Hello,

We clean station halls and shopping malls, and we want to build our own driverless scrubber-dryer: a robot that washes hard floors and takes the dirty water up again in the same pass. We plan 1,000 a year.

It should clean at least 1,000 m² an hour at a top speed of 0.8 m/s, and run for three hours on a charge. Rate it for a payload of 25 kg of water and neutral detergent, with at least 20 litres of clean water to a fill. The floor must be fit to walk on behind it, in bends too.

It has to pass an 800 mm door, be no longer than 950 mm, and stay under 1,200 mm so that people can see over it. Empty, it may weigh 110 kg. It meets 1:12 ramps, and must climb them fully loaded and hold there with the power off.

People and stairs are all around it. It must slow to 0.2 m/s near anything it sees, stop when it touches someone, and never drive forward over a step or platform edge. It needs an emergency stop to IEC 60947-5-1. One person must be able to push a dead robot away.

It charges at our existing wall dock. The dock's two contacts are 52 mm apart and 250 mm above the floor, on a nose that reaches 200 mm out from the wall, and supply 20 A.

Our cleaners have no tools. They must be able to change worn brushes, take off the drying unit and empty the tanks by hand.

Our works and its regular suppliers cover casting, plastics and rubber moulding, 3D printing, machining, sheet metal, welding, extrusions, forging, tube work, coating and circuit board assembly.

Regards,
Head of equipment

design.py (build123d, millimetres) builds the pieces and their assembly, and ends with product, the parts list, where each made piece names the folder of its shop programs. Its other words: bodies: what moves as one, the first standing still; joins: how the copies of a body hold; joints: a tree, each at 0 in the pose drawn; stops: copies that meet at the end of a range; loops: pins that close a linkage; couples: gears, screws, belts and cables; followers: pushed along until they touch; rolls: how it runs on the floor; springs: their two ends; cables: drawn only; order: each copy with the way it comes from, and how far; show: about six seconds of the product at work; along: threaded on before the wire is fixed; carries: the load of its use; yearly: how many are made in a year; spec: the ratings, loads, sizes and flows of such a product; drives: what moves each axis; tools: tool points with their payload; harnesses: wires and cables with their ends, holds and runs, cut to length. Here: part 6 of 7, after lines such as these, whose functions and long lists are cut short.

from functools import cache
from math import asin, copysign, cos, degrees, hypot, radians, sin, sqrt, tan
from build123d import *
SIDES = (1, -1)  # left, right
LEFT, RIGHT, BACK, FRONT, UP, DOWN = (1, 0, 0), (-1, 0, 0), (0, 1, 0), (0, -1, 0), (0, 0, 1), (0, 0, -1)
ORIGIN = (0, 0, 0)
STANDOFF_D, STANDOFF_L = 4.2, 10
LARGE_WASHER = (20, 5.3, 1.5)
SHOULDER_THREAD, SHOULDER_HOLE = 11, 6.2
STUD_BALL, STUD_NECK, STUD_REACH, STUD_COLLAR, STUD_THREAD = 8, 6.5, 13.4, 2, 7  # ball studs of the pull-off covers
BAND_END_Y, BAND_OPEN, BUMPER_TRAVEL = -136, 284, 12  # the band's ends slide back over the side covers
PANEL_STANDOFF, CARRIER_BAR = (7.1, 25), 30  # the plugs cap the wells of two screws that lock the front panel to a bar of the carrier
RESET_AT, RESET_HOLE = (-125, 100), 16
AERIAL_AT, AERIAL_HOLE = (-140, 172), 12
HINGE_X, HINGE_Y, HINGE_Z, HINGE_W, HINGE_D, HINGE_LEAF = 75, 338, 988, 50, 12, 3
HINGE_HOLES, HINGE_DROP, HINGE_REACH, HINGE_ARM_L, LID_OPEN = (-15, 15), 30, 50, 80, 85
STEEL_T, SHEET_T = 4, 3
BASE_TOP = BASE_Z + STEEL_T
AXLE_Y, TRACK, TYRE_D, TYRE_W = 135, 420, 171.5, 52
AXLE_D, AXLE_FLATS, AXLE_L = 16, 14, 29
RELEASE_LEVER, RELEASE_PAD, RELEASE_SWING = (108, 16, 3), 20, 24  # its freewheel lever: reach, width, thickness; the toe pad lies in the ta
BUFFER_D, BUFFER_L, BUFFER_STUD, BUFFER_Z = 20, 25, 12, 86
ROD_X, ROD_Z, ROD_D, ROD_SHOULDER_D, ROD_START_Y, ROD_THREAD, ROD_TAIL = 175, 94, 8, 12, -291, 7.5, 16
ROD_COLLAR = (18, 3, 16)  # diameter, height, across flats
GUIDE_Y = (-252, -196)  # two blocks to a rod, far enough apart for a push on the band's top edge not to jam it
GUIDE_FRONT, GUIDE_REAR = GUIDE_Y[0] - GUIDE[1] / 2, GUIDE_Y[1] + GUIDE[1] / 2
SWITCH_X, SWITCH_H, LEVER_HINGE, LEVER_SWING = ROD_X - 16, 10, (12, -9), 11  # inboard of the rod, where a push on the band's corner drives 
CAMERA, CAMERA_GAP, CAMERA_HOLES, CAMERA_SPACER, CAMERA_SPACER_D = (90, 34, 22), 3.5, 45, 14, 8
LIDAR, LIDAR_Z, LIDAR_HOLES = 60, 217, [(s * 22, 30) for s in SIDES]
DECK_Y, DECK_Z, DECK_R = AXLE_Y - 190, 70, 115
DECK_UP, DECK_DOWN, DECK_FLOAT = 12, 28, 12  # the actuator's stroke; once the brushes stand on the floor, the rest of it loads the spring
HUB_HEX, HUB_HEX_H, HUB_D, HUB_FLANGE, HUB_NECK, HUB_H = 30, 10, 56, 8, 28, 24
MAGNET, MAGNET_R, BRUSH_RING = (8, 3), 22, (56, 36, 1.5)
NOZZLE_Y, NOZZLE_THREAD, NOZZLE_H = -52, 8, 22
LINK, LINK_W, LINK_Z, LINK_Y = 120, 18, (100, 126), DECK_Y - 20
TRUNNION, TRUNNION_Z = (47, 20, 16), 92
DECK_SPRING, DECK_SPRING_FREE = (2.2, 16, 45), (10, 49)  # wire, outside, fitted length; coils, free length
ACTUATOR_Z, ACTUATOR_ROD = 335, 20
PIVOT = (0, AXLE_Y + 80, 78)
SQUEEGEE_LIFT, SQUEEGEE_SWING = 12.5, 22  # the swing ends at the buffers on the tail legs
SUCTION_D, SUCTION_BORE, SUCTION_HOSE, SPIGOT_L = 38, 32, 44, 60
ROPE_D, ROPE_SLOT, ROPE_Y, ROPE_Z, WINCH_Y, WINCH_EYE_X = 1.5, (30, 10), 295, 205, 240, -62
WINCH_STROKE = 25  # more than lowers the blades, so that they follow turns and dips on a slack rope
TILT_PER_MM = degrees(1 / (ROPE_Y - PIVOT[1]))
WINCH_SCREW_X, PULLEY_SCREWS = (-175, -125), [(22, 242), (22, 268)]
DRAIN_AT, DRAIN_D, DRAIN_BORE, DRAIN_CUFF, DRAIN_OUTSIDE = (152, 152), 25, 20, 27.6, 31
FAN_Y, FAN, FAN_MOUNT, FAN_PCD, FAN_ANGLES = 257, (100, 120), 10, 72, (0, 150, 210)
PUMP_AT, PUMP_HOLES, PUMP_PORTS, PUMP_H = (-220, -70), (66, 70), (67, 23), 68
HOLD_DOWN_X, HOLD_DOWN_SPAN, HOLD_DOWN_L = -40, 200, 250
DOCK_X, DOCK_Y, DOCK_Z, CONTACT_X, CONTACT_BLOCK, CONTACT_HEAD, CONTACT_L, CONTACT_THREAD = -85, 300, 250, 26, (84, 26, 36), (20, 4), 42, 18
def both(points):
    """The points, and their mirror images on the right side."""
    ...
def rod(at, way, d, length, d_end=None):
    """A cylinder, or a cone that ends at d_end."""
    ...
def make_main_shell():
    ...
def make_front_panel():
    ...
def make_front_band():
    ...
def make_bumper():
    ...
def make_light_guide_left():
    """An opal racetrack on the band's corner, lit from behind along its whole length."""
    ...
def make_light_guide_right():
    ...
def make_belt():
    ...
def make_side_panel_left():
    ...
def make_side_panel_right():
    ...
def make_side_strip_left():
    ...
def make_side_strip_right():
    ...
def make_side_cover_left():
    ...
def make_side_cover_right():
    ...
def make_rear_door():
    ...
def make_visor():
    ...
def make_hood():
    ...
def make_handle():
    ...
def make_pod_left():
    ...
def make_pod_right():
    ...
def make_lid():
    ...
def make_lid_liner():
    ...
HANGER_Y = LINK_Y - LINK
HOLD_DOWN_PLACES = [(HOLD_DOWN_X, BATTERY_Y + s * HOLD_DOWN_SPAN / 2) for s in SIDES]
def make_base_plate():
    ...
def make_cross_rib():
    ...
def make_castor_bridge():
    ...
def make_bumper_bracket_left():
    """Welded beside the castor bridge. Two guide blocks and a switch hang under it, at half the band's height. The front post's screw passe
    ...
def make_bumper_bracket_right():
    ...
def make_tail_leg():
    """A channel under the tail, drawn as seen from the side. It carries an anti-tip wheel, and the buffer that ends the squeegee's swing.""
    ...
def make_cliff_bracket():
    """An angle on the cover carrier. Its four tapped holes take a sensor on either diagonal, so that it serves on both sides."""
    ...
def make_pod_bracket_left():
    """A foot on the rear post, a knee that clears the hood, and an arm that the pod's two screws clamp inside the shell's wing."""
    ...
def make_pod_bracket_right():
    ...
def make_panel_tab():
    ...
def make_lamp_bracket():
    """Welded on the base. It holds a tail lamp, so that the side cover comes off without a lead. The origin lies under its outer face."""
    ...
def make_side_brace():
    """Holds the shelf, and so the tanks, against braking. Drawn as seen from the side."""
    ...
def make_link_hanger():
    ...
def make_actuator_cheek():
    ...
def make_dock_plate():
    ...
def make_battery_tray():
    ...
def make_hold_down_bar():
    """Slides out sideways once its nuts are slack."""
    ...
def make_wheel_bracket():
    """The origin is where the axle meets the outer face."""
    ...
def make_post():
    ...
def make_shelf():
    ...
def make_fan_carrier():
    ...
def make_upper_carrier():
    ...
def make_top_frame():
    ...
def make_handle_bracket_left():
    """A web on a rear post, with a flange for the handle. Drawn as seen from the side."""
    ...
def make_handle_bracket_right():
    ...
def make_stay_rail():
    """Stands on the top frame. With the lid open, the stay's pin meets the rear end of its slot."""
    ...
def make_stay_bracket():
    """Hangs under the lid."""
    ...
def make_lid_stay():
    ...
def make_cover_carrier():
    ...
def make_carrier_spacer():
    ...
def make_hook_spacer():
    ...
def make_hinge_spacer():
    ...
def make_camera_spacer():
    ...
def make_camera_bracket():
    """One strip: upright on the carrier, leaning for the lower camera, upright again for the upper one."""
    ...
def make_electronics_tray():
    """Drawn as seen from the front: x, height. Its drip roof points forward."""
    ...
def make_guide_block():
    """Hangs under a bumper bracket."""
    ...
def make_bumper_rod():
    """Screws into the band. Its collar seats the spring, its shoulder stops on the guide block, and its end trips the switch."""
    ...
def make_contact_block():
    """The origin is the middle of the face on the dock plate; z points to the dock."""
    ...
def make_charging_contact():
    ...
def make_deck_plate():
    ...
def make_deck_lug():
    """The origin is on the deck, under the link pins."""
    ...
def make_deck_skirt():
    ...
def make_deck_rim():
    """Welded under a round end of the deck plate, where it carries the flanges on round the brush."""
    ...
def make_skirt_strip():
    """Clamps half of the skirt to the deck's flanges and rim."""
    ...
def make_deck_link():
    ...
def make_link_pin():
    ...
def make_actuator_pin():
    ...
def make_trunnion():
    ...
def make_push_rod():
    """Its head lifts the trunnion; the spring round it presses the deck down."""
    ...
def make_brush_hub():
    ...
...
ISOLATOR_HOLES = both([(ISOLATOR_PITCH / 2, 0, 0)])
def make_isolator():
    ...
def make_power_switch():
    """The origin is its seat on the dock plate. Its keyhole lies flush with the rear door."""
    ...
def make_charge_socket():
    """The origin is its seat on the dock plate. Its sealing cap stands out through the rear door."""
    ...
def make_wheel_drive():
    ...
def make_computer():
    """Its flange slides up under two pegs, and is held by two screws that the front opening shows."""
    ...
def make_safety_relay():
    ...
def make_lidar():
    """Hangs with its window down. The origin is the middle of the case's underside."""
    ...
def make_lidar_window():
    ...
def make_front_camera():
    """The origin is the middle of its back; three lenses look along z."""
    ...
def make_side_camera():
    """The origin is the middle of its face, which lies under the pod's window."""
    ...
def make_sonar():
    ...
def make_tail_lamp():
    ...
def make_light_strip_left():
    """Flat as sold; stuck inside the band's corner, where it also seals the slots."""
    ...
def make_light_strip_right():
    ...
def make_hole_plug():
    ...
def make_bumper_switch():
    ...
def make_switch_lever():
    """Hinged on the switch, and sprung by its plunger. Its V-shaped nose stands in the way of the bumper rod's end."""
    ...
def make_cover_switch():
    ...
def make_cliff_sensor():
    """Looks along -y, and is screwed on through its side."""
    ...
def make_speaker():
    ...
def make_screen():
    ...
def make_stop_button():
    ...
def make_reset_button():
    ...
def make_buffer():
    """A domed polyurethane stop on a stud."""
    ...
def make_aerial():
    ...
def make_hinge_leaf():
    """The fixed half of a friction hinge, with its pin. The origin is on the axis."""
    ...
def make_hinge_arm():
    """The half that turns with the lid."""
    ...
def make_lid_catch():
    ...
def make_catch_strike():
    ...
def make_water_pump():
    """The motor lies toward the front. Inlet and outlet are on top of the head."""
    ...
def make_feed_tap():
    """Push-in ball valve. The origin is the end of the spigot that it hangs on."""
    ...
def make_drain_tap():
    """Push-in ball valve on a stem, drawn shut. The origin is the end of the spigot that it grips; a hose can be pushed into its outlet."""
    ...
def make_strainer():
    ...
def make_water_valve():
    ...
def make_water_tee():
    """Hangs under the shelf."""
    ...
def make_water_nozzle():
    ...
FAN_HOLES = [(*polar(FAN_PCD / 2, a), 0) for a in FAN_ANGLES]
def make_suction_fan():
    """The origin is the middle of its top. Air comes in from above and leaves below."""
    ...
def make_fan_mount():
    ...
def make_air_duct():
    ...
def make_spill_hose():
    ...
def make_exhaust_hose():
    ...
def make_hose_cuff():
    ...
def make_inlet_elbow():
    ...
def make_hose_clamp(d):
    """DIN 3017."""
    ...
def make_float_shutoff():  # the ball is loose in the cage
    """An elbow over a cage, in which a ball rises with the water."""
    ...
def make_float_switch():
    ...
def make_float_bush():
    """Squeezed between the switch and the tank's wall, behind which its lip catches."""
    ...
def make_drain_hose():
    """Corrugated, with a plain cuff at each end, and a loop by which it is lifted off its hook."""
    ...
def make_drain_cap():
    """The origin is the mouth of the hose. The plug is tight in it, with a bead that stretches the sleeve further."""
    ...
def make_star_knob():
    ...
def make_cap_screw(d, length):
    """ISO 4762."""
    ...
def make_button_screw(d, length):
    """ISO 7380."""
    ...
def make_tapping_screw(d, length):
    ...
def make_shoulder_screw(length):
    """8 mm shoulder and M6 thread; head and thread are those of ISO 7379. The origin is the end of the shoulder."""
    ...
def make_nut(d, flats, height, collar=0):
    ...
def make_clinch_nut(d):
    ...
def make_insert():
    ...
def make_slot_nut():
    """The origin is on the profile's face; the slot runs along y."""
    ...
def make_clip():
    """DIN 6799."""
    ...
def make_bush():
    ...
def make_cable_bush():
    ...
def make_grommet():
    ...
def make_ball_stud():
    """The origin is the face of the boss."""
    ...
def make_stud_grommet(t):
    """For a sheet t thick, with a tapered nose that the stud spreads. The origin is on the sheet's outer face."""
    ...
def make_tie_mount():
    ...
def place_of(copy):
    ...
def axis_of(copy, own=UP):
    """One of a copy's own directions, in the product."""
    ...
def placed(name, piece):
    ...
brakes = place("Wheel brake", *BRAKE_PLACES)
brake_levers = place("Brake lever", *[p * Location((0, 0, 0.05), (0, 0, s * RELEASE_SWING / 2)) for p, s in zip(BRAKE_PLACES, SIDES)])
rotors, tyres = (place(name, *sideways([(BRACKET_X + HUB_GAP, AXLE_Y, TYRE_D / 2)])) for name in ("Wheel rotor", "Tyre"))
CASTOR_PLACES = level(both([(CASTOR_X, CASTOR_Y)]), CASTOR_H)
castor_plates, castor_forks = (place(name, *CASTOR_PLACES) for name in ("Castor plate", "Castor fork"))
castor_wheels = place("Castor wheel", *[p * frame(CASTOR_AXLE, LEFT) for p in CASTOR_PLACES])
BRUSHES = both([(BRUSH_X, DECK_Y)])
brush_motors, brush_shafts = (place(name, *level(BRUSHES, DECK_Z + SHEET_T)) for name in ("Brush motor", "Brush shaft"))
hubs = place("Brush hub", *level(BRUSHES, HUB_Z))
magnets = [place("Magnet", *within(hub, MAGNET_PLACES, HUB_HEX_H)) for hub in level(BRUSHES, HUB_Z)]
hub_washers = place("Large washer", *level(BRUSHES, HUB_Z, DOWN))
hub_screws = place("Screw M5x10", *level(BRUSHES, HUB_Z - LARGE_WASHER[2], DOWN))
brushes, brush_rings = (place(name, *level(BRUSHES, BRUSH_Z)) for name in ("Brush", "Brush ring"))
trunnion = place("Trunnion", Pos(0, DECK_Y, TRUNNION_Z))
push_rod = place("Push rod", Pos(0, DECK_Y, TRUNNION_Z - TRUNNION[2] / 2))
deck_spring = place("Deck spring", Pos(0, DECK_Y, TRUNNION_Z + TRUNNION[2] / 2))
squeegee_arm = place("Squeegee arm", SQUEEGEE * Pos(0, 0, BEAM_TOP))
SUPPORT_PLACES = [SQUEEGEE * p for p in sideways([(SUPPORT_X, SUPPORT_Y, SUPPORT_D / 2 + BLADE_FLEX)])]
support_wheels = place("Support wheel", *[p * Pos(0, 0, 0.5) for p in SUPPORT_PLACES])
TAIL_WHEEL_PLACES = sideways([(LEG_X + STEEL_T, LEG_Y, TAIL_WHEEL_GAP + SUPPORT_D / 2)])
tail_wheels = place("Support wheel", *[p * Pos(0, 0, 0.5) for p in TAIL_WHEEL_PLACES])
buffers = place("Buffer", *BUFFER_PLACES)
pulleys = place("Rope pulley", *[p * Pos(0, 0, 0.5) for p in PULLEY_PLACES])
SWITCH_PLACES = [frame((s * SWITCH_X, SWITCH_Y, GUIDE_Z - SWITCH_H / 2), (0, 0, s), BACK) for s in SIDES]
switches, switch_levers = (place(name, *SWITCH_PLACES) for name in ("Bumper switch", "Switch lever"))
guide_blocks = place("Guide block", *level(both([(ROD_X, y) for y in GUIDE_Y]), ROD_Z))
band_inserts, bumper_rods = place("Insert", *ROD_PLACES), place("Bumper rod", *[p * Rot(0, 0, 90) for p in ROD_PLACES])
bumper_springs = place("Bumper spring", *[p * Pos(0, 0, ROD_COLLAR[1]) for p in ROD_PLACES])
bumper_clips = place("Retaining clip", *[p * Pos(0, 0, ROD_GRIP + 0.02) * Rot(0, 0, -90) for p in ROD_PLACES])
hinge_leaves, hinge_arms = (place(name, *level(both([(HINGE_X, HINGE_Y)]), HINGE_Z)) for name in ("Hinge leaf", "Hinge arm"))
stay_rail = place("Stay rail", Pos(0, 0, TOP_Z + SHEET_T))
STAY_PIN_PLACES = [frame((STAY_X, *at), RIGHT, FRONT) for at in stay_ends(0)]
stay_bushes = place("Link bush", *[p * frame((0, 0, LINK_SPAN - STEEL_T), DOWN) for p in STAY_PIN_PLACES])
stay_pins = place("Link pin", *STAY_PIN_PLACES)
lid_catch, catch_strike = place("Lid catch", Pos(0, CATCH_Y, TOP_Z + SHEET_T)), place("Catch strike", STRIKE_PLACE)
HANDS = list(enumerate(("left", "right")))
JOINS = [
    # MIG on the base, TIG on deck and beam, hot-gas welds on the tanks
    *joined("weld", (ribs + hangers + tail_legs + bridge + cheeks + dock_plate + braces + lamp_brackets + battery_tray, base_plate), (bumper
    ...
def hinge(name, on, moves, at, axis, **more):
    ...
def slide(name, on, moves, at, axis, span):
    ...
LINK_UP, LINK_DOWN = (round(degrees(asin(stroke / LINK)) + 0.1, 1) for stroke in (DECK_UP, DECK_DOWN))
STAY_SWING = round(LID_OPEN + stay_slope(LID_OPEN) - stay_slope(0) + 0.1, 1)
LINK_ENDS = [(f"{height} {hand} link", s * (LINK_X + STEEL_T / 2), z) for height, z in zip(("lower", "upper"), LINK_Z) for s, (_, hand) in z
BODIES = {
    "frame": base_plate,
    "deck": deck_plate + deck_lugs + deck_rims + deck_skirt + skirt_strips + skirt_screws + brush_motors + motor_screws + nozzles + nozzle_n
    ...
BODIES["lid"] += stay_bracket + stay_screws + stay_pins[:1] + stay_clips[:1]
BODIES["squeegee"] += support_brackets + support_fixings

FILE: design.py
JOINTS = [
    *[hinge(name, "frame", name, (x, HANGER_Y, z), LEFT, range=[-LINK_DOWN, LINK_UP]) for name, x, z in LINK_ENDS],
    hinge("deck pivot", LINK_ENDS[0][0], "deck", (LINK_ENDS[0][1], LINK_Y, LINK_Z[0]), LEFT, range=[-LINK_UP, LINK_DOWN]),
    hinge("actuator pivot", "frame", "deck actuator", (0, DECK_Y, ACTUATOR_Z), LEFT, range=[-0.8, 0]),
    slide("deck lift", "deck actuator", "deck rod", (0, DECK_Y, ROD_END_Z + 50), UP, [-DECK_DOWN, DECK_UP]),
    # Once the brushes stand on the floor, it pushes the trunnion up the rod against the spring
    slide("deck float", "deck rod", "trunnion", (0, DECK_Y, TRUNNION_Z), UP, [0, DECK_FLOAT]),
    hinge("squeegee swing", "frame", "knuckle", PIVOT, UP, range=[-SQUEEGEE_SWING, SQUEEGEE_SWING], holds_by="load"),  # it trails; raised, its rope centres it
    hinge("squeegee tilt", "knuckle", "squeegee", PIVOT, LEFT, range=[-WINCH_STROKE * TILT_PER_MM, 0]),
    slide("squeegee lift", "frame", "squeegee rod", (WINCH_EYE_X - 30, WINCH_Y, ROPE_Z), LEFT, [0, WINCH_STROKE]),
    slide("bumper", "frame", "bumper", (ROD_X, sum(GUIDE_Y) / 2, ROD_Z), BACK, [0, BUMPER_TRAVEL]),
    hinge("lid", "frame", "lid", (0, HINGE_Y, HINGE_Z), RIGHT, range=[0, LID_OPEN], holds_by=[hinge_leaves[0], hinge_arms[0]]),
    hinge("stay pivot", "lid", "stay", place_of(stay_bushes[0]).position, LEFT, range=[0, STAY_SWING]),
]
for k, hand in HANDS:
    BODIES[f"{hand} wheel"], BODIES[f"{hand} brake lever"] = [rotors[k], tyres[k]], [brake_levers[k]]
    BODIES[f"{hand} castor fork"], BODIES[f"{hand} castor wheel"] = [castor_forks[k]], [castor_wheels[k]]
    BODIES[f"{hand} brush"] = [brush_shafts[k], hubs[k], hub_washers[k], hub_screws[k], brushes[k], brush_rings[k], *magnets[k]]
    BODIES[f"{hand} support wheel"], BODIES[f"pulley {k + 1}"] = [support_wheels[k]], [pulleys[k]]
    BODIES[f"{hand} tail wheel"], BODIES[f"{hand} switch lever"] = [tail_wheels[k]], [switch_levers[k]]
    JOINTS += [
        hinge(f"{hand} wheel", "frame", f"{hand} wheel", (SIDES[k] * TRACK / 2, AXLE_Y, TYRE_D / 2), LEFT),
        hinge(f"{hand} brake release", "frame", f"{hand} brake lever", place_of(brake_levers[k]).position, RIGHT, range=[0, RELEASE_SWING], holds_by=[brakes[k], brake_levers[k]]),
        hinge(f"{hand} castor swivel", "frame", f"{hand} castor fork", CASTOR_PLACES[k].position, UP),
        hinge(f"{hand} castor roll", f"{hand} castor fork", f"{hand} castor wheel", CASTOR_PLACES[k].position + CASTOR_AXLE, LEFT),
        hinge(f"{hand} brush", "deck", f"{hand} brush", (*BRUSHES[k], DECK_Z), UP),
        hinge(f"{hand} support wheel", "squeegee", f"{hand} support wheel", SUPPORT_PLACES[k].position, LEFT),
        hinge(f"{hand} tail wheel", "frame", f"{hand} tail wheel", TAIL_WHEEL_PLACES[k].position, LEFT),
        hinge(f"{hand} switch", "frame", f"{hand} switch lever", (SWITCH_PLACES[k] * Pos(LEVER_HINGE)).position, axis_of(switches[k], DOWN), range=[0, LEVER_SWING]),
        hinge(f"pulley {k + 1}", "frame", f"pulley {k + 1}", PULLEY_PLACES[k].position, axis_of(pulleys[k])),
    ]


# ---- Materials and bought units ----
STEEL, STAINLESS, TURNED = "mild steel S235", "stainless steel 304", "stainless steel 303"
SHEET, BAR, ACETAL = "aluminium 5052-H32", "aluminium 6061-T6", "acetal (POM)"
WHITE, DARK, BLACK, BLUE, GLOW = "#f3f2f5 plastic", "#34363c plastic", "#0d0f16 plastic", "#3a78c8 plastic", "#8fe3ff plastic"
POWDER, BLADE = "dark grey paint", "#6e3432 rubber"
HUB_MOTOR = "brushless hub motor 6.5 inch, 24 V 350 W, 8 Nm, 4096-line encoder, spring-applied brake 12 Nm with latching hand release, IP65"
CASTOR = "swivel castor 75 mm, 60 kg"
BRUSH_MOTOR = "planetary gear motor 24 V 150 W, 17:1, 176 rpm"
DISC_BRUSH = "disc brush 220 mm, PP bristles splayed to 236 mm, hexagon drive with steel ring"
DECK_ACTUATOR = "self-locking linear actuator 24 V 30 W, 500 N, with limit switches"
SQUEEGEE_ACTUATOR = "self-locking linear actuator 24 V 15 W, 200 N, with limit switches"
LIDAR_UNIT = "2D lidar 12 V 4 W, Ethernet"
MICRO_SWITCH = "sealed micro switch IP67, two NC contacts, potted leads, with simulated roller lever"
LED_STRIP = "potted self-adhesive LED strip 12 V 1 W, two rows of 18 blue LEDs, IP67"
TORQUE_HINGE = "torque hinge 5 Nm"
DRAIN_HOSE = "corrugated drain hose, 25 mm bore, with tethered cap"
FLOAT_SWITCH = "side-mounted float switch with EPDM sealing bush"
COARSE = {3: 0.5, 4: 0.7, 5: 0.8, 6: 1, 8: 1.25}


def female(d, points, way, depth, pitch=None):
    return [{"male": False, "d": d, "pitch": pitch or COARSE[d], "from": list(p), "to": list(Vector(p) + Vector(way) * depth)} for p in points]


def male(d, at, way, length, pitch=None):
    return [{**thread, "male": True} for thread in female(d, [at], way, length, pitch)]


def made(folder, material, finish, threads=()):
    return {"folder": folder, "material": material, "finish": finish, **({"threads": threads} if threads else {})}


def bought(name, material, finish, grams, threads=(), **more):
    return {"bought": name, "material": material, "finish": finish, "grams": grams, **({"threads": threads} if threads else {}), **more}


if __name__ == "__main__":
    assembly = Compound(
        children=[
            *placed("Main shell", make_main_shell()),  # Main shell
            *placed("Front panel", make_front_panel()),  # Front panel
            *placed("Front band", make_front_band()),  # Front band
            *placed("Bumper", make_bumper()),  # Bumper
            *placed("Light guide left", make_light_guide_left()),  # Light guide left
            *placed("Light guide right", make_light_guide_right()),  # Light guide right
            *placed("Belt", make_belt()),  # Belt
            *placed("Side panel left", make_side_panel_left()),  # Side panel left
            *placed("Side panel right", make_side_panel_right()),  # Side panel right
            *placed("Side strip left", make_side_strip_left()),  # Side strip left
            *placed("Side strip right", make_side_strip_right()),  # Side strip right
            *placed("Side cover left", make_side_cover_left()),  # Side cover left
            *placed("Side cover right", make_side_cover_right()),  # Side cover right
            *placed("Rear door", make_rear_door()),  # Rear door
            *placed("Visor", make_visor()),  # Visor
            *placed("Hood", make_hood()),  # Hood
            *placed("Handle", make_handle()),  # Handle
            *placed("Pod left", make_pod_left()),  # Pod left
            *placed("Pod right", make_pod_right()),  # Pod right
            *placed("Lid", make_lid()),  # Lid
            *placed("Lid liner", make_lid_liner()),  # Lid liner
            *placed("Lid stay", make_lid_stay()),  # Lid stay
            *placed("Stay rail", make_stay_rail()),  # Stay rail
            *placed("Stay bracket", make_stay_bracket()),  # Stay bracket
            *placed("Handle bracket left", make_handle_bracket_left()),  # Handle bracket left
            *placed("Handle bracket right", make_handle_bracket_right()),  # Handle bracket right
            *placed("Base plate", make_base_plate()),  # Base plate
            *placed("Cross rib", make_cross_rib()),  # Cross rib
            *placed("Castor bridge", make_castor_bridge()),  # Castor bridge
            *placed("Tail leg", make_tail_leg()),  # Tail leg
            *placed("Bumper bracket left", make_bumper_bracket_left()),  # Bumper bracket left
            *placed("Bumper bracket right", make_bumper_bracket_right()),  # Bumper bracket right
            *placed("Side brace", make_side_brace()),  # Side brace
            *placed("Link hanger", make_link_hanger()),  # Link hanger
            *placed("Actuator cheek", make_actuator_cheek()),  # Actuator cheek
            *placed("Dock plate", make_dock_plate()),  # Dock plate
            *placed("Battery tray", make_battery_tray()),  # Battery tray
            *placed("Hold down bar", make_hold_down_bar()),  # Hold down bar
            *placed("Wheel bracket", make_wheel_bracket()),  # Wheel bracket
            *placed("Post", make_post()),  # Post
            *placed("Shelf", make_shelf()),  # Shelf
            *placed("Fan carrier", make_fan_carrier()),  # Fan carrier
            *placed("Upper carrier", make_upper_carrier()),  # Upper carrier
            *placed("Top frame", make_top_frame()),  # Top frame
            *placed("Cover carrier", make_cover_carrier()),  # Cover carrier
            *placed("Camera bracket", make_camera_bracket()),  # Camera bracket
            *placed("Cliff bracket", make_cliff_bracket()),  # Cliff bracket
            *placed("Pod bracket left", make_pod_bracket_left()),  # Pod bracket left
            *placed("Pod bracket right", make_pod_bracket_right()),  # Pod bracket right
            *placed("Electronics tray", make_electronics_tray()),  # Electronics tray
            *placed("Carrier spacer", make_carrier_spacer()),  # Carrier spacer
            *placed("Camera spacer", make_camera_spacer()),  # Camera spacer
            *placed("Hook spacer", make_hook_spacer()),  # Hook spacer
            *placed("Hinge spacer", make_hinge_spacer()),  # Hinge spacer
            *placed("Panel tab", make_panel_tab()),  # Panel tab
            *placed("Lamp bracket", make_lamp_bracket()),  # Lamp bracket
            *placed("Guide block", make_guide_block()),  # Guide block
            *placed("Bumper rod", make_bumper_rod()),  # Bumper rod
            *placed("Bumper spring", make_bumper_spring()),  # Bumper spring
            *placed("Contact block", make_contact_block()),  # Contact block
            *placed("Charging contact", make_charging_contact()),  # Charging contact
            *placed("Deck plate", make_deck_plate()),  # Deck plate
            *placed("Deck lug", make_deck_lug()),  # Deck lug
            *placed("Deck rim", make_deck_rim()),  # Deck rim
            *placed("Deck skirt", make_deck_skirt()),  # Deck skirt
            *placed("Skirt strip", make_skirt_strip()),  # Skirt strip
            *placed("Deck link", make_deck_link()),  # Deck link
            *placed("Link pin", make_link_pin()),  # Link pin
            *placed("Actuator pin", make_actuator_pin()),  # Actuator pin
            *placed("Trunnion", make_trunnion()),  # Trunnion
            *placed("Push rod", make_push_rod()),  # Push rod
            *placed("Deck spring", make_deck_spring()),  # Deck spring
            *placed("Brush hub", make_brush_hub()),  # Brush hub
            *placed("Pivot post", make_pivot_post()),  # Pivot post
            *placed("Knuckle", make_knuckle()),  # Knuckle
            *placed("Squeegee arm", make_squeegee_arm()),  # Squeegee arm
            *placed("Support bracket left", make_support_bracket_left()),  # Support bracket left
            *placed("Support bracket right", make_support_bracket_right()),  # Support bracket right
            *placed("Squeegee beam", make_squeegee_beam()),  # Squeegee beam
            *placed("Front blade", make_front_blade()),  # Front blade
            *placed("Rear blade", make_rear_blade()),  # Rear blade
            *placed("Front strap", make_front_strap()),  # Front strap
            *placed("Rear strap", make_rear_strap()),  # Rear strap
            *placed("Suction spigot", make_suction_spigot()),  # Suction spigot
            *placed("Support wheel", make_support_wheel()),  # Support wheel
            *placed("Rope pulley", make_rope_pulley()),  # Rope pulley
            *placed("Pulley bracket", make_pulley_bracket()),  # Pulley bracket
            *placed("Recovery tank", make_recovery_tank()),  # Recovery tank
            *placed("Clean tank", make_clean_tank()),  # Clean tank
            *placed("Inlet pipe", make_inlet_pipe()),  # Inlet pipe
            *placed("Outlet pipe", make_outlet_pipe()),  # Outlet pipe
            *placed("Drain spigot", make_drain_spigot()),  # Drain spigot
            *placed("Feed spigot", make_feed_spigot()),  # Feed spigot
            *placed("Tank lid", make_tank_lid()),  # Tank lid
            *placed("Spill tray", make_spill_tray()),  # Spill tray
            *placed("Tank gasket", make_tank_gasket()),  # Tank gasket
            *placed("Basket gasket", make_basket_gasket()),  # Basket gasket
            *placed("Tank pad", make_tank_pad()),  # Tank pad
            *placed("Hose hook", make_hose_hook()),  # Hose hook
            *placed("Power board", make_power_board()),  # Power board
            *placed("Control board", make_control_board()),  # Control board
            *placed("Sensor board", make_sensor_board()),  # Sensor board
            *placed("Matrix board", make_matrix_board()),  # Matrix board
            *placed("Wheel stator", make_wheel_stator()),  # Wheel stator
            *placed("Wheel brake", make_wheel_brake()),  # Wheel brake
            *placed("Brake lever", make_brake_lever()),  # Brake lever
            *placed("Wheel rotor", make_wheel_rotor()),  # Wheel rotor
            *placed("Tyre", make_tyre()),  # Tyre
            *placed("Castor plate", make_castor_plate()),  # Castor plate
            *placed("Castor fork", make_castor_fork()),  # Castor fork
            *placed("Castor wheel", make_castor_wheel()),  # Castor wheel
            *placed("Brush motor", make_brush_motor()),  # Brush motor
            *placed("Brush shaft", make_brush_shaft()),  # Brush shaft
            *placed("Brush", make_brush()),  # Brush
            *placed("Brush ring", make_brush_ring()),  # Brush ring
            *placed("Deck actuator", make_deck_actuator()),  # Deck actuator
            *placed("Deck actuator rod", make_deck_actuator_rod()),  # Deck actuator rod
            *placed("Squeegee actuator", make_squeegee_actuator()),  # Squeegee actuator
            *placed("Squeegee actuator rod", make_squeegee_actuator_rod()),  # Squeegee actuator rod
            *placed("Battery", make_battery()),  # Battery
            *placed("Contactor", make_contactor()),  # Contactor
            *placed("Main fuse", make_main_fuse()),  # Main fuse
            *placed("Isolator", make_isolator()),  # Isolator
            *placed("Terminal boot", make_terminal_boot()),  # Terminal boot
            *placed("Power switch", make_power_switch()),  # Power switch
            *placed("Charge socket", make_charge_socket()),  # Charge socket
            *placed("Panel nut", make_nut(22, 27, 4)),  # Panel nut
            *placed("Wheel drive", make_wheel_drive()),  # Wheel drive
            *placed("Computer", make_computer()),  # Computer
            *placed("Safety relay", make_safety_relay()),  # Safety relay
            *placed("Lidar", make_lidar()),  # Lidar
            *placed("Lidar window", make_lidar_window()),  # Lidar window
            *placed("Front camera", make_front_camera()),  # Front camera
            *placed("Rear camera", make_front_camera()),  # Rear camera
            *placed("Side camera", make_side_camera()),  # Side camera
            *placed("Sonar", make_sonar()),  # Sonar
            *placed("Tail lamp", make_tail_lamp()),  # Tail lamp
            *placed("Light strip left", make_light_strip_left()),  # Light strip left
            *placed("Light strip right", make_light_strip_right()),  # Light strip right
            *placed("Hole plug", make_hole_plug()),  # Hole plug
            *placed("Bumper switch", make_bumper_switch()),  # Bumper switch
            *placed("Switch lever", make_switch_lever()),  # Switch lever
            *placed("Cover switch", make_cover_switch()),  # Cover switch
            *placed("Cliff sensor", make_cliff_sensor()),  # Cliff sensor
            *placed("Speaker", make_speaker()),  # Speaker
            *placed("Screen", make_screen()),  # Screen
            *placed("Stop button", make_stop_button()),  # Stop button

            *placed("Stop button nut", make_nut(22, 27, 4)),  # Stop button nut
            *placed("Reset button", make_reset_button()),  # Reset button
            *placed("Reset button nut", make_nut(RESET_HOLE, 19, 3)),  # Reset button nut
            *placed("Aerial", make_aerial()),  # Aerial
            *placed("Aerial nut", make_nut(12, 18, 6)),  # Aerial nut
            *placed("Hinge leaf", make_hinge_leaf()),  # Hinge leaf
            *placed("Hinge arm", make_hinge_arm()),  # Hinge arm
            *placed("Lid catch", make_lid_catch()),  # Lid catch
            *placed("Catch strike", make_catch_strike()),  # Catch strike
            *placed("Water pump", make_water_pump()),  # Water pump
            *placed("Feed tap", make_feed_tap()),  # Feed tap
            *placed("Drain tap", make_drain_tap()),  # Drain tap
            *placed("Strainer", make_strainer()),  # Strainer
            *placed("Water valve", make_water_valve()),  # Water valve
            *placed("Water tee", make_water_tee()),  # Water tee
            *placed("Water nozzle", make_water_nozzle()),  # Water nozzle
            *placed("Nozzle nut", make_nut(8, 13, 4)),  # Nozzle nut
            *placed("Suction fan", make_suction_fan()),  # Suction fan
            *placed("Fan mount", make_fan_mount()),  # Fan mount
            *placed("Air duct", make_air_duct()),  # Air duct
            *placed("Exhaust hose", make_exhaust_hose()),  # Exhaust hose
            *placed("Hose cuff", make_hose_cuff()),  # Hose cuff
            *placed("Inlet elbow", make_inlet_elbow()),  # Inlet elbow
            *placed("Outlet elbow", make_inlet_elbow()),  # Outlet elbow
            *placed("Spill hose", make_spill_hose()),  # Spill hose
            *placed("Hose clamp 44", make_hose_clamp(SUCTION_HOSE)),  # Hose clamp 44
            *placed("Hose clamp 28", make_hose_clamp(DRAIN_CUFF)),  # Hose clamp 28
            *placed("Float shutoff", make_float_shutoff()),  # Float shutoff
            *placed("Debris basket", make_debris_basket()),  # Debris basket
            *placed("Float switch", make_float_switch()),  # Float switch
            *placed("Float bush", make_float_bush()),  # Float bush
            *placed("Drain hose", make_drain_hose()),  # Drain hose
            *placed("Drain cap", make_drain_cap()),  # Drain cap
            *placed("Star knob", make_star_knob()),  # Star knob
            *placed("Buffer", make_buffer()),  # Buffer
            *placed("Link bush", make_bush()),  # Link bush
            *placed("Slot nut", make_slot_nut()),  # Slot nut
            *placed("Large washer", tube(*LARGE_WASHER)),  # Large washer
            *placed("Short shoulder screw", make_shoulder_screw(5)),  # Short shoulder screw
            *placed("Shoulder screw", make_shoulder_screw(10)),  # Shoulder screw
            *placed("Long shoulder screw", make_shoulder_screw(16)),  # Long shoulder screw
            *placed("Cable bush", make_cable_bush()),  # Cable bush
            *placed("Grommet", make_grommet()),  # Grommet
            *placed("Ball stud", make_ball_stud()),  # Ball stud
            *placed("Stud grommet", make_stud_grommet(SHEET_T)),  # Stud grommet
            *placed("Wide stud grommet", make_stud_grommet(STEEL_T)),  # Wide stud grommet
            *placed("Tie mount", make_tie_mount()),  # Tie mount
            *placed("Magnet", unit([rod(ORIGIN, UP, *MAGNET)])),  # Magnet
            *placed("Insert", make_insert()),  # Insert
            *placed("Standoff", tube(STANDOFF_D, 3, STANDOFF_L)),  # Standoff
            *placed("Long standoff", tube(PANEL_STANDOFF[0], 4, PANEL_STANDOFF[1])),  # Long standoff
            *placed("Clinch nut M4", make_clinch_nut(4)),  # Clinch nut M4
            *placed("Clinch nut M5", make_clinch_nut(5)),  # Clinch nut M5
            *placed("Retaining clip", make_clip()),  # Retaining clip
            *placed("Hold down rod", unit([rod(ORIGIN, DOWN, 6, HOLD_DOWN_L)])),  # Hold down rod
            *placed("Axle nut", make_nut(16, 24, 14.8, 4.8)),  # Axle nut
            *placed("Nut M6", make_nut(6, 10, 5.2)),  # Nut M6
            *placed("Lock nut M6", make_nut(6, 10, 5.2, 1.8)),  # Lock nut M6
            *placed("Nut M8", make_nut(8, 13, 6.8, 2.4)),  # Nut M8
            *placed("Pod screw", make_tapping_screw(2.9, 16)),  # Pod screw
            *placed("Lid screw", make_tapping_screw(4.2, 13)),  # Lid screw
            *placed("Screw M3x8", make_cap_screw(3, 8)),  # Screw M3x8
            *placed("Screw M3x14", make_cap_screw(3, 14)),  # Screw M3x14
            *placed("Screw M3x20", make_cap_screw(3, 20)),  # Screw M3x20
            *placed("Screw M4x8", make_cap_screw(4, 8)),  # Screw M4x8
            *placed("Screw M4x10", make_cap_screw(4, 10)),  # Screw M4x10
            *placed("Screw M4x12", make_cap_screw(4, 12)),  # Screw M4x12
            *placed("Screw M4x20", make_cap_screw(4, 20)),  # Screw M4x20
            *placed("Screw M5x8", make_button_screw(5, 8)),  # Screw M5x8
            *placed("Screw M5x10", make_button_screw(5, 10)),  # Screw M5x10
            *placed("Screw M5x12", make_button_screw(5, 12)),  # Screw M5x12
            *placed("Screw M5x16", make_button_screw(5, 16)),  # Screw M5x16
            *placed("Screw M5x20", make_button_screw(5, 20)),  # Screw M5x20
            *placed("Screw M5x25", make_button_screw(5, 25)),  # Screw M5x25
            *placed("Screw M5x30", make_button_screw(5, 30)),  # Screw M5x30
            *placed("Screw M5x70", make_cap_screw(5, 70)),  # Screw M5x70
            *placed("Screw M6x12", make_button_screw(6, 12)),  # Screw M6x12
            *placed("Screw M6x16", make_button_screw(6, 16)),  # Screw M6x16
            *placed("Screw M8x20", make_cap_screw(8, 20)),  # Screw M8x20
        ]
    )

product = {
    "name": "Floor scrubbing robot",
    "yearly": 1000,
    "pieces": {
        "Main shell": made("main_shell", "ABS", WHITE),
        "Front panel": made("front_panel", "ABS", WHITE),
        "Front band": made("front_band", "ABS", WHITE),
        "Bumper": made("bumper", "rubber EPDM", "#4b4a4c rubber"),
        "Light guide left": made("light_guide_left", "PC", GLOW),  # both guides are of an opal diffusing grade, and blue only when lit
        "Light guide right": made("light_guide_right", "PC", GLOW),
        "Belt": made("belt", "ABS", DARK),
        "Side panel left": made("side_panel_left", "ABS", DARK),
        "Side panel right": made("side_panel_right", "ABS", DARK),
        "Side strip left": made("side_strip_left", "ABS", BLUE),
        "Side strip right": made("side_strip_right", "ABS", BLUE),
        "Side cover left": made("side_cover_left", "ABS", WHITE),
        "Side cover right": made("side_cover_right", "ABS", WHITE),
        "Rear door": made("rear_door", "ABS", WHITE),
        "Visor": made("visor", "acrylic", BLACK),  # smoked, so that the dot matrix shines through
        "Hood": made("hood", "ABS", BLACK),
        "Handle": made("handle", "PC-ABS", WHITE),
        "Pod left": made("pod_left", "PC", DARK),
        "Pod right": made("pod_right", "PC", DARK),
        "Lid": made("lid", "PC-ABS", DARK),
        "Lid liner": made("lid_liner", "PC-ABS", DARK),
        "Lid stay": made("lid_stay", STAINLESS, "stainless steel"),
        "Stay rail": made("stay_rail", STAINLESS, "stainless steel"),
        "Stay bracket": made("stay_bracket", STAINLESS, "stainless steel"),
        "Handle bracket left": made("handle_bracket_left", SHEET, "aluminium"),
        "Handle bracket right": made("handle_bracket_right", SHEET, "aluminium"),
        "Base plate": made("base_plate", STEEL, POWDER, female(6, [(*at, 0) for at in HOLD_DOWN_PLACES], UP, STEEL_T)),
        "Cross rib": made("cross_rib", STEEL, POWDER),
        "Castor bridge": made("castor_bridge", STEEL, POWDER),
        "Tail leg": made("tail_leg", STEEL, POWDER),
        "Bumper bracket left": made("bumper_bracket_left", STEEL, POWDER),
        "Bumper bracket right": made("bumper_bracket_right", STEEL, POWDER),
        "Side brace": made("side_brace", STEEL, POWDER),
        "Link hanger": made("link_hanger", STEEL, POWDER),
        "Actuator cheek": made("actuator_cheek", STEEL, POWDER),
        "Dock plate": made("dock_plate", STEEL, POWDER),
        "Battery tray": made("battery_tray", STEEL, POWDER),
        "Hold down bar": made("hold_down_bar", STEEL, POWDER),
        "Wheel bracket": made("wheel_bracket", STEEL, POWDER),
        "Post": made("post", "aluminium 6063-T6", "aluminium"),
        "Shelf": made("shelf", SHEET, "aluminium"),
        "Fan carrier": made("fan_carrier", SHEET, "aluminium"),
        "Upper carrier": made("upper_carrier", SHEET, "aluminium"),
        "Top frame": made("top_frame", SHEET, POWDER),
        "Cover carrier": made("cover_carrier", SHEET, "aluminium"),
        "Camera bracket": made("camera_bracket", SHEET, "aluminium"),
        "Cliff bracket": made("cliff_bracket", SHEET, "aluminium"),
        "Pod bracket left": made("pod_bracket_left", SHEET, "aluminium"),
        "Pod bracket right": made("pod_bracket_right", SHEET, "aluminium"),
        "Electronics tray": made("electronics_tray", SHEET, "aluminium"),
        "Carrier spacer": made("carrier_spacer", BAR, "aluminium"),
        "Camera spacer": made("camera_spacer", BAR, "aluminium"),
        "Hook spacer": made("hook_spacer", BAR, "aluminium"),
        "Guide block": made("guide_block", ACETAL, "white plastic"),
        "Bumper rod": made("bumper_rod", TURNED, "stainless steel", male(5, ORIGIN, DOWN, ROD_THREAD)),
        "Bumper spring": made("bumper_spring", STAINLESS, "stainless steel"),  # both springs are of hard-drawn spring wire
        "Contact block": made("contact_block", ACETAL, "black plastic"),
        "Charging contact": made("charging_contact", "brass C360", "nickel", male(6, (0, 0, CONTACT_L), DOWN, CONTACT_THREAD)),
        "Deck plate": made("deck_plate", STAINLESS, "stainless steel"),
        "Deck lug": made("deck_lug", STAINLESS, "stainless steel"),
        "Deck skirt": made("deck_skirt", "rubber EPDM", "black rubber"),
        "Skirt strip": made("skirt_strip", STAINLESS, "stainless steel"),
        "Deck link": made("deck_link", STAINLESS, "stainless steel"),
        "Link pin": made("link_pin", TURNED, "stainless steel"),
        "Actuator pin": made("actuator_pin", TURNED, "stainless steel"),
        "Trunnion": made("trunnion", BAR, "aluminium"),
        "Push rod": made("push_rod", TURNED, "stainless steel"),
        "Deck spring": made("deck_spring", STAINLESS, "stainless steel"),
        "Brush hub": made("brush_hub", BAR, "aluminium"),
        "Pivot post": made("pivot_post", TURNED, "stainless steel"),
        "Knuckle": made("knuckle", BAR, "aluminium"),
        "Squeegee arm": made("squeegee_arm", STAINLESS, "stainless steel"),
        "Squeegee beam": made("squeegee_beam", "aluminium A356", "aluminium"),
        "Front blade": made("front_blade", "rubber NR", BLADE),
        "Rear blade": made("rear_blade", "rubber NR", BLADE),
        "Front strap": made("front_strap", STAINLESS, "stainless steel"),
        "Rear strap": made("rear_strap", STAINLESS, "stainless steel"),
        "Suction spigot": made("suction_spigot", BAR, "aluminium"),
        "Support wheel": made("support_wheel", ACETAL, "grey plastic"),
        "Rope pulley": made("rope_pulley", ACETAL, "white plastic"),
        "Pulley bracket": made("pulley_bracket", STAINLESS, "stainless steel"),
        "Recovery tank": made("recovery_tank", "HDPE", "dark grey plastic"),
        "Clean tank": made("clean_tank", "HDPE", "light grey plastic"),
        "Inlet pipe": made("inlet_pipe", "HDPE", "dark grey plastic"),
        "Outlet pipe": made("outlet_pipe", "HDPE", "dark grey plastic"),
        "Drain spigot": made("drain_spigot", "HDPE", "dark grey plastic"),
        "Feed spigot": made("feed_spigot", "HDPE", "light grey plastic"),
        "Tank lid": made("tank_lid", "PP", BLUE),
        "Debris basket": made("debris_basket", "PP", BLUE),
        "Spill tray": made("spill_tray", "rubber EPDM", "black rubber"),
        "Tank gasket": made("tank_gasket", "foam", "black foam"),
        "Basket gasket": made("basket_gasket", "foam", "black foam"),
        "Tank pad": made("tank_pad", "foam", "black foam"),
        "Hose hook": made("hose_hook", STAINLESS, "stainless steel"),
        "Power board": made("power_board", "FR4", "green"),
        "Control board": made("control_board", "FR4", "green"),
        "Sensor board": made("sensor_board", "FR4", "green"),
        "Matrix board": made("matrix_board", "FR4", "black"),
        "Deck rim": made("deck_rim", STAINLESS, "stainless steel"),
        "Support bracket left": made("support_bracket_left", STAINLESS, "stainless steel"),
        "Support bracket right": made("support_bracket_right", STAINLESS, "stainless steel"),
        "Hinge spacer": made("hinge_spacer", BAR, "aluminium"),
        "Panel tab": made("panel_tab", STAINLESS, "stainless steel"),
        "Lamp bracket": made("lamp_bracket", STEEL, POWDER),
        "Wheel stator": bought(HUB_MOTOR, "steel", "steel", 1900, male(AXLE_D, (0, 0, -4), DOWN, AXLE_L - 4, 1.5)),
        "Wheel brake": bought(HUB_MOTOR, "steel", "steel", 900),
        "Brake lever": bought(HUB_MOTOR, "steel", "yellow paint", 55),
        "Wheel rotor": bought(HUB_MOTOR, "aluminium", "aluminium", 1300),
        "Tyre": bought(HUB_MOTOR, "rubber", "grey rubber", 400),
        "Castor plate": bought(CASTOR, "steel", "zinc steel", 160),
        "Castor fork": bought(CASTOR, "steel", "zinc steel", 180),
        "Castor wheel": bought(CASTOR, "polyurethane", "grey plastic", 130),
        "Brush motor": bought(BRUSH_MOTOR, "steel", "black paint", 2700, female(6, GEARHEAD_HOLES, UP, 12)),
        "Brush shaft": bought(BRUSH_MOTOR, "steel", "steel", 130, female(5, [(0, 0, SHAFT_SHOULDER - HUB_H + 0.5)], UP, 14)),
        "Brush": bought(DISC_BRUSH, "PP", "light grey plastic", 400),
        "Brush ring": bought(DISC_BRUSH, "steel", "zinc steel", 17),
        "Deck actuator": bought(DECK_ACTUATOR, "aluminium", "aluminium", 750),
        "Deck actuator rod": bought(DECK_ACTUATOR, "stainless steel", "stainless steel", 130, female(8, [ORIGIN], UP, 16)),
        "Squeegee actuator": bought(SQUEEGEE_ACTUATOR, "aluminium", "aluminium", 480, female(5, [(x - WINCH_EYE_X, 0, BASE_TOP - ROPE_Z) for x in WINCH_SCREW_X], UP, 10)),
        "Squeegee actuator rod": bought(SQUEEGEE_ACTUATOR, "stainless steel", "stainless steel", 70),
        "Battery": bought("LiFePO4 battery pack 25.6 V 80 Ah with BMS protection, thermistor, CAN gauge, on/off input and two fused wake-on-charge inputs behind ideal diodes", "ABS", "dark blue plastic", 16000),
        "Contactor": bought("DC contactor 100 A with mirror contact, coil 24 V", "PA6-GF30", "black plastic", 260),
        "Main fuse": bought("MIDI fuse 50 A 58 V in holder", "PA6-GF30", "black plastic", 60),
        "Isolator": bought("battery isolator switch 100 A 48 V", "PA6-GF30", "red plastic", 170, female(4, ISOLATOR_HOLES, DOWN, 10)),
        "Terminal boot": bought("insulating boot for an M6 stud terminal", "rubber EPDM", "red rubber", 3),
        "Power switch": bought("key switch 22 mm, spring return, one NO contact, 24 V 1 A, with leads, IP65", "zinc", "chrome", 55, male(22, ORIGIN, DOWN, 14, 1)),
        "Charge socket": bought("two-pole panel socket 22 mm, 48 V 20 A, with leads and sealing cap, IP67", "PA6", "black plastic", 30, male(22, ORIGIN, DOWN, 14, 1)),
        "Panel nut": bought("brass panel nut M22 x 1", "brass", "nickel", 8, female(22, [ORIGIN], UP, 4, 1)),
        "Wheel drive": bought("two-channel hub servo drive 24 to 48 V, 2 x 15 A, 30 A peak, CANopen, two brake outputs, quick-stop and forward-enable inputs", "aluminium", "black paint", 450),
        "Computer": bought("fanless computer 24 V 20 W with CAN, Wi-Fi and 4G", "aluminium", "dark grey paint", 750),
        "Safety relay": bought("configurable two-channel safety relay 24 V with test pulses, monitored reset, contactor feedback, two instant outputs and a delayed one", "PA6", "yellow plastic", 240),
        "Lidar": bought(LIDAR_UNIT, "aluminium", "dark grey paint", 210, female(4, [(x, LIDAR / 2, z) for x, z in LIDAR_HOLES], FRONT, 9)),
        "Lidar window": bought(LIDAR_UNIT, "PC", "#2c5a5c plastic", 40),
        "Front camera": bought("depth camera, USB-C 5 V 2 W", "aluminium", BLACK, 75, female(3, both([(CAMERA_HOLES / 2, 0, 0)]), UP, 8)),
        "Rear camera": bought("depth camera, USB-C 5 V 2 W", "aluminium", BLACK, 75, female(3, both([(CAMERA_HOLES / 2, 0, 0)]), UP, 8)),
        "Side camera": bought("slim depth camera module, USB 5 V 1.5 W", "PC", BLACK, 20),
        "Sonar": bought("ultrasonic sensor 5 V in push-in rubber sleeve, potted leads, IP67", "ABS", WHITE, 12),
        "Tail lamp": bought("push-in LED marker lamp 12 V 0.5 W", "PC", GLOW, 8),
        "Light strip left": bought(f"{LED_STRIP}, leads at the left", "silicone", "white rubber", 14),
        "Light strip right": bought(f"{LED_STRIP}, leads at the right", "silicone", "white rubber", 14),
        "Hole plug": bought("ribbed push-in hole plug 8 mm", "LDPE", WHITE, 0.4),
        "Bumper switch": bought(MICRO_SWITCH, "PBT", "black plastic", 7),
        "Switch lever": bought(MICRO_SWITCH, "stainless spring steel 301", "stainless steel", 1.3),
        "Cover switch": bought("magnetic safety switch 24 V, one NO reed contact, potted leads, IP67", "PBT", "red plastic", 9),
        "Cliff sensor": bought("infrared time-of-flight distance sensor 5 V, 1 m", "ABS", "black plastic", 10),
        "Speaker": bought("loudspeaker 50 mm 8 ohm 2 W", "steel", "black paint", 45),
        "Screen": bought("7 inch touch screen, USB-C 5 V 3 W, with adhesive gasket", "glass", BLACK, 280),
        "Stop button": bought("emergency stop button 22 mm, two NC contacts, 24 V 2 A", "PA6", "red plastic", 45, male(22, ORIGIN, DOWN, 14, 1)),
        "Stop button nut": bought("panel nut M22 x 1", "PA6", "black plastic", 3, female(22, [ORIGIN], UP, 4, 1)),
        "Reset button": bought("flush push button 16 mm, one NO contact, 24 V 1 A, IP65", "PA6", BLUE, 12, male(RESET_HOLE, ORIGIN, DOWN, 14, 1)),
        "Reset button nut": bought("panel nut M16 x 1", "PA6", "black plastic", 1, female(RESET_HOLE, [ORIGIN], UP, 3, 1)),
        "Aerial": bought("Wi-Fi and 4G stub aerial, M12 stud", "ABS", "black plastic", 25, male(AERIAL_HOLE, ORIGIN, DOWN, 12, 1)),
        "Aerial nut": {"bought": "ISO4035 M12x1"},
        "Hinge leaf": bought(TORQUE_HINGE, "stainless steel", "stainless steel", 70),
        "Hinge arm": bought(TORQUE_HINGE, "stainless steel", "stainless steel", 60),
        "Lid catch": bought("magnetic catch 30 N", "PA6", "black plastic", 25),
        "Catch strike": bought("self-adhesive strike plate", "steel", "zinc steel", 7),
        "Water pump": bought("diaphragm pump 24 V 20 W, 1.5 l/min", "PP", "black plastic", 650, female(12, [(0, y, PUMP_H) for y in PUMP_PORTS], DOWN, 10, 1.5)),
        "Feed tap": bought("push-in ball valve for 12 mm tube", "PP", "light grey plastic", 25),
        "Drain tap": bought("push-in ball valve for 12 mm tube, on a 12 mm stem with push-in connector", "PP", "light grey plastic", 45),
        "Strainer": bought("inlet strainer, 80 mesh", "PP", "light grey plastic", 35, male(12, ORIGIN, DOWN, 8, 1.5)),
        "Water valve": bought("solenoid valve 24 V 5 W, normally closed", "PP", "black plastic", 110, male(12, ORIGIN, DOWN, 8, 1.5)),
        "Water tee": bought("push-in tee, 8 mm to two 6 mm hoses", "acetal", "black plastic", 14),
        "Water nozzle": bought("push-in nozzle for 6 mm hose, M8", "stainless steel", "stainless steel", 16, male(NOZZLE_THREAD, ORIGIN, DOWN, 10)),
        "Nozzle nut": {"bought": "ISO4035 M8"},
        "Suction fan": bought("brushless wet suction fan 24 V 250 W, 10 kPa, with driver and inlet filter", "aluminium", "aluminium", 1400, female(4, FAN_HOLES, DOWN, 10)),
        "Fan mount": bought("rubber mount 14 x 10, M4", "rubber NR", "black rubber", 5, male(4, ORIGIN, DOWN, 8) + female(4, [(0, 0, FAN_MOUNT)], DOWN, 8)),
        "Air duct": bought("air hose, 38 mm bore", "rubber EPDM", "black rubber", 160),
        "Exhaust hose": bought("air hose, 38 mm bore, short", "rubber EPDM", "black rubber", 65),
        "Hose cuff": bought("push-on cuff for a 38 mm suction hose", "rubber EPDM", "black rubber", 35),
        "Inlet elbow": bought("hose elbow, 38 mm bore", "rubber EPDM", "black rubber", 65),
        "Outlet elbow": bought("hose elbow, 38 mm bore", "rubber EPDM", "black rubber", 65),
        "Spill hose": bought("water hose, 12 mm bore", "rubber EPDM", "black rubber", 90),
        "Hose clamp 44": bought("worm-drive hose clamp 32 to 50 mm", "stainless steel 304", "stainless steel", 18),
        "Hose clamp 28": bought("worm-drive hose clamp 20 to 32 mm", "stainless steel 304", "stainless steel", 15),
        "Float shutoff": bought("ball float shut-off with cage, on a 38 mm push-on elbow", "rubber EPDM", "black rubber", 60),
        "Float switch": bought(FLOAT_SWITCH, "PP", "white plastic", 17),
        "Float bush": bought(FLOAT_SWITCH, "rubber EPDM", "black rubber", 3),
        "Drain hose": bought(DRAIN_HOSE, "rubber EPDM", "#2b2b2e rubber", 210),
        "Drain cap": bought(DRAIN_HOSE, "rubber EPDM", "#2b2b2e rubber", 22),
        "Star knob": bought("star knob M6 x 16", "PA6", "black plastic", 18, male(6, ORIGIN, DOWN, 16)),
        "Buffer": bought("domed polyurethane buffer 20 x 25, 90 Shore A, M6", "polyurethane", "black rubber", 10, male(6, ORIGIN, DOWN, BUFFER_STUD)),
        "Link bush": bought("flanged polymer bush 8 x 10 x 5", "acetal", "dark grey plastic", 0.3),
        "Slot nut": bought("slot nut M5 with spring ball, slot 6", "steel", "zinc steel", 3, female(5, [(0, 0, -0.4)], DOWN, 5.1)),
        "Large washer": bought("washer 5.3 x 20 x 1.5", "stainless steel", "stainless steel", 3.4),
        "Short shoulder screw": bought("shoulder screw 8 x 5, M6", "stainless steel", "stainless steel", 9, male(6, ORIGIN, DOWN, SHOULDER_THREAD)),
        "Shoulder screw": bought("shoulder screw 8 x 10, M6", "stainless steel", "stainless steel", 11, male(6, ORIGIN, DOWN, SHOULDER_THREAD)),
        "Long shoulder screw": bought("shoulder screw 8 x 16, M6", "stainless steel", "stainless steel", 13, male(6, ORIGIN, DOWN, SHOULDER_THREAD)),
        "Cable bush": bought("snap-in cable bush 26 x 20", "PA6", "black plastic", 2),
        "Grommet": bought("grommet 26 x 20 for 3 mm sheet", "rubber EPDM", "black rubber", 3),
        "Ball stud": bought("ball stud 8 mm, M5", "stainless steel", "stainless steel", 6, male(5, ORIGIN, DOWN, STUD_THREAD)),
        "Stud grommet": bought("grommet for an 8 mm ball stud, 3 mm sheet, 50 N", "rubber EPDM", "black rubber", 1),
        "Wide stud grommet": bought("grommet for an 8 mm ball stud, 4 mm sheet, 50 N", "rubber EPDM", "black rubber", 1),
        "Tie mount": bought("self-adhesive cable tie mount 19 x 19", "PA6", "black plastic", 0.8),
        "Magnet": {"bought": "MAGNET 8x3"},
        "Insert": {"bought": "INSERT M5x8"},
        "Standoff": {"bought": "STANDOFF M3x10"},
        "Long standoff": {"bought": "STANDOFF M4x25"},
        "Clinch nut M4": {"bought": "CLINCH M4"},
        "Clinch nut M5": {"bought": "CLINCH M5"},
        "Retaining clip": {"bought": "DIN6799 6"},
        "Hold down rod": {"bought": f"ROD M6x{HOLD_DOWN_L}"},
        "Axle nut": {"bought": "ISO10511 M16x1.5"},
        "Nut M6": {"bought": "ISO4032 M6"},
        "Lock nut M6": {"bought": "ISO7040 M6"},
        "Nut M8": {"bought": "ISO7040 M8"},
        "Pod screw": {"bought": "TAPPING 2.9x16"},
        "Lid screw": {"bought": "TAPPING 4.2x13"},
        "Screw M3x8": {"bought": "ISO4762 M3x8"},
        "Screw M3x14": {"bought": "ISO4762 M3x14"},
        "Screw M3x20": {"bought": "ISO4762 M3x20"},
        "Screw M4x8": {"bought": "ISO4762 M4x8"},
        "Screw M4x10": {"bought": "ISO4762 M4x10"},
        "Screw M4x12": {"bought": "ISO4762 M4x12"},
        "Screw M4x20": {"bought": "ISO4762 M4x20"},
        "Screw M5x8": {"bought": "ISO7380 M5x8"},
        "Screw M5x10": {"bought": "ISO7380 M5x10"},
        "Screw M5x12": {"bought": "ISO7380 M5x12"},
        "Screw M5x16": {"bought": "ISO7380 M5x16"},
        "Screw M5x20": {"bought": "ISO7380 M5x20"},
        "Screw M5x25": {"bought": "ISO7380 M5x25"},
        "Screw M5x30": {"bought": "ISO7380 M5x30"},
        "Screw M5x70": {"bought": "ISO4762 M5x70"},
        "Screw M6x12": {"bought": "ISO7380 M6x12"},
        "Screw M6x16": {"bought": "ISO7380 M6x16"},
        "Screw M8x20": {"bought": "ISO4762 M8x20"},
    },
    "bodies": BODIES,
    "joins": JOINS,
    "joints": JOINTS,
    "stops": [
        {"joint": "bumper", "at": 0, "between": [bumper_clips[0], guide_blocks[1]]},
        {"joint": "bumper", "at": BUMPER_TRAVEL, "between": [bumper_rods[0], guide_blocks[0]]},
        *[{"joint": "squeegee swing", "at": -s * SQUEEGEE_SWING, "between": [squeegee_arm[0], buffer]} for s, buffer in zip(SIDES, buffers)],
        {"joint": "deck float", "at": 0, "between": trunnion + push_rod},
        {"joint": "lid", "at": 0, "between": catch_strike + lid_catch},
        {"joint": "lid", "at": LID_OPEN, "between": [stay_pins[1], stay_rail[0]]},
    ],
    "loops": [
        *[{"between": [name, "deck"], "at": [x, LINK_Y, z], "axis": LEFT} for name, x, z in LINK_ENDS[1:]],
        {"between": ["trunnion", "deck"], "at": [0, DECK_Y, TRUNNION_Z], "axis": LEFT},
        {"between": ["frame", "stay"], "at": list(STAY_PIN_PLACES[1].position), "axis": LEFT, "type": "slot", "along": BACK},
    ],
    # The rope only lifts: once the blades stand on the floor, it goes slack
    "couples": [{"follows": "squeegee tilt", "drive": "squeegee lift", "ratio": -TILT_PER_MM, "cable": True}],
    "followers": [
        {"joint": "deck float", "between": trunnion + push_rod, "toward": -1},
        *[{"joint": f"{hand} switch", "between": [switch_levers[k], bumper_rods[k]], "toward": -1} for k, hand in HANDS],
    ],
    "rolls": {"along": FRONT, "wheels": [[f"{hand} wheel", tyres[k]] for k, hand in HANDS] + [[f"{hand} castor roll", castor_wheels[k]] for k, hand in HANDS]},
    "springs": [
        *[
            {"copy": spring, "from": ["bumper", (s * ROD_X, ROD_START_Y + ROD_COLLAR[1], ROD_Z)], "to": ["frame", (s * ROD_X, GUIDE_FRONT, ROD_Z)]}
            for spring, s in zip(bumper_springs, SIDES)
        ],
        {"copy": deck_spring[0], "from": ["trunnion", (0, DECK_Y, ROD_END_Z - DECK_SPRING[2])], "to": ["deck rod", (0, DECK_Y, ROD_END_Z)]},
    ],
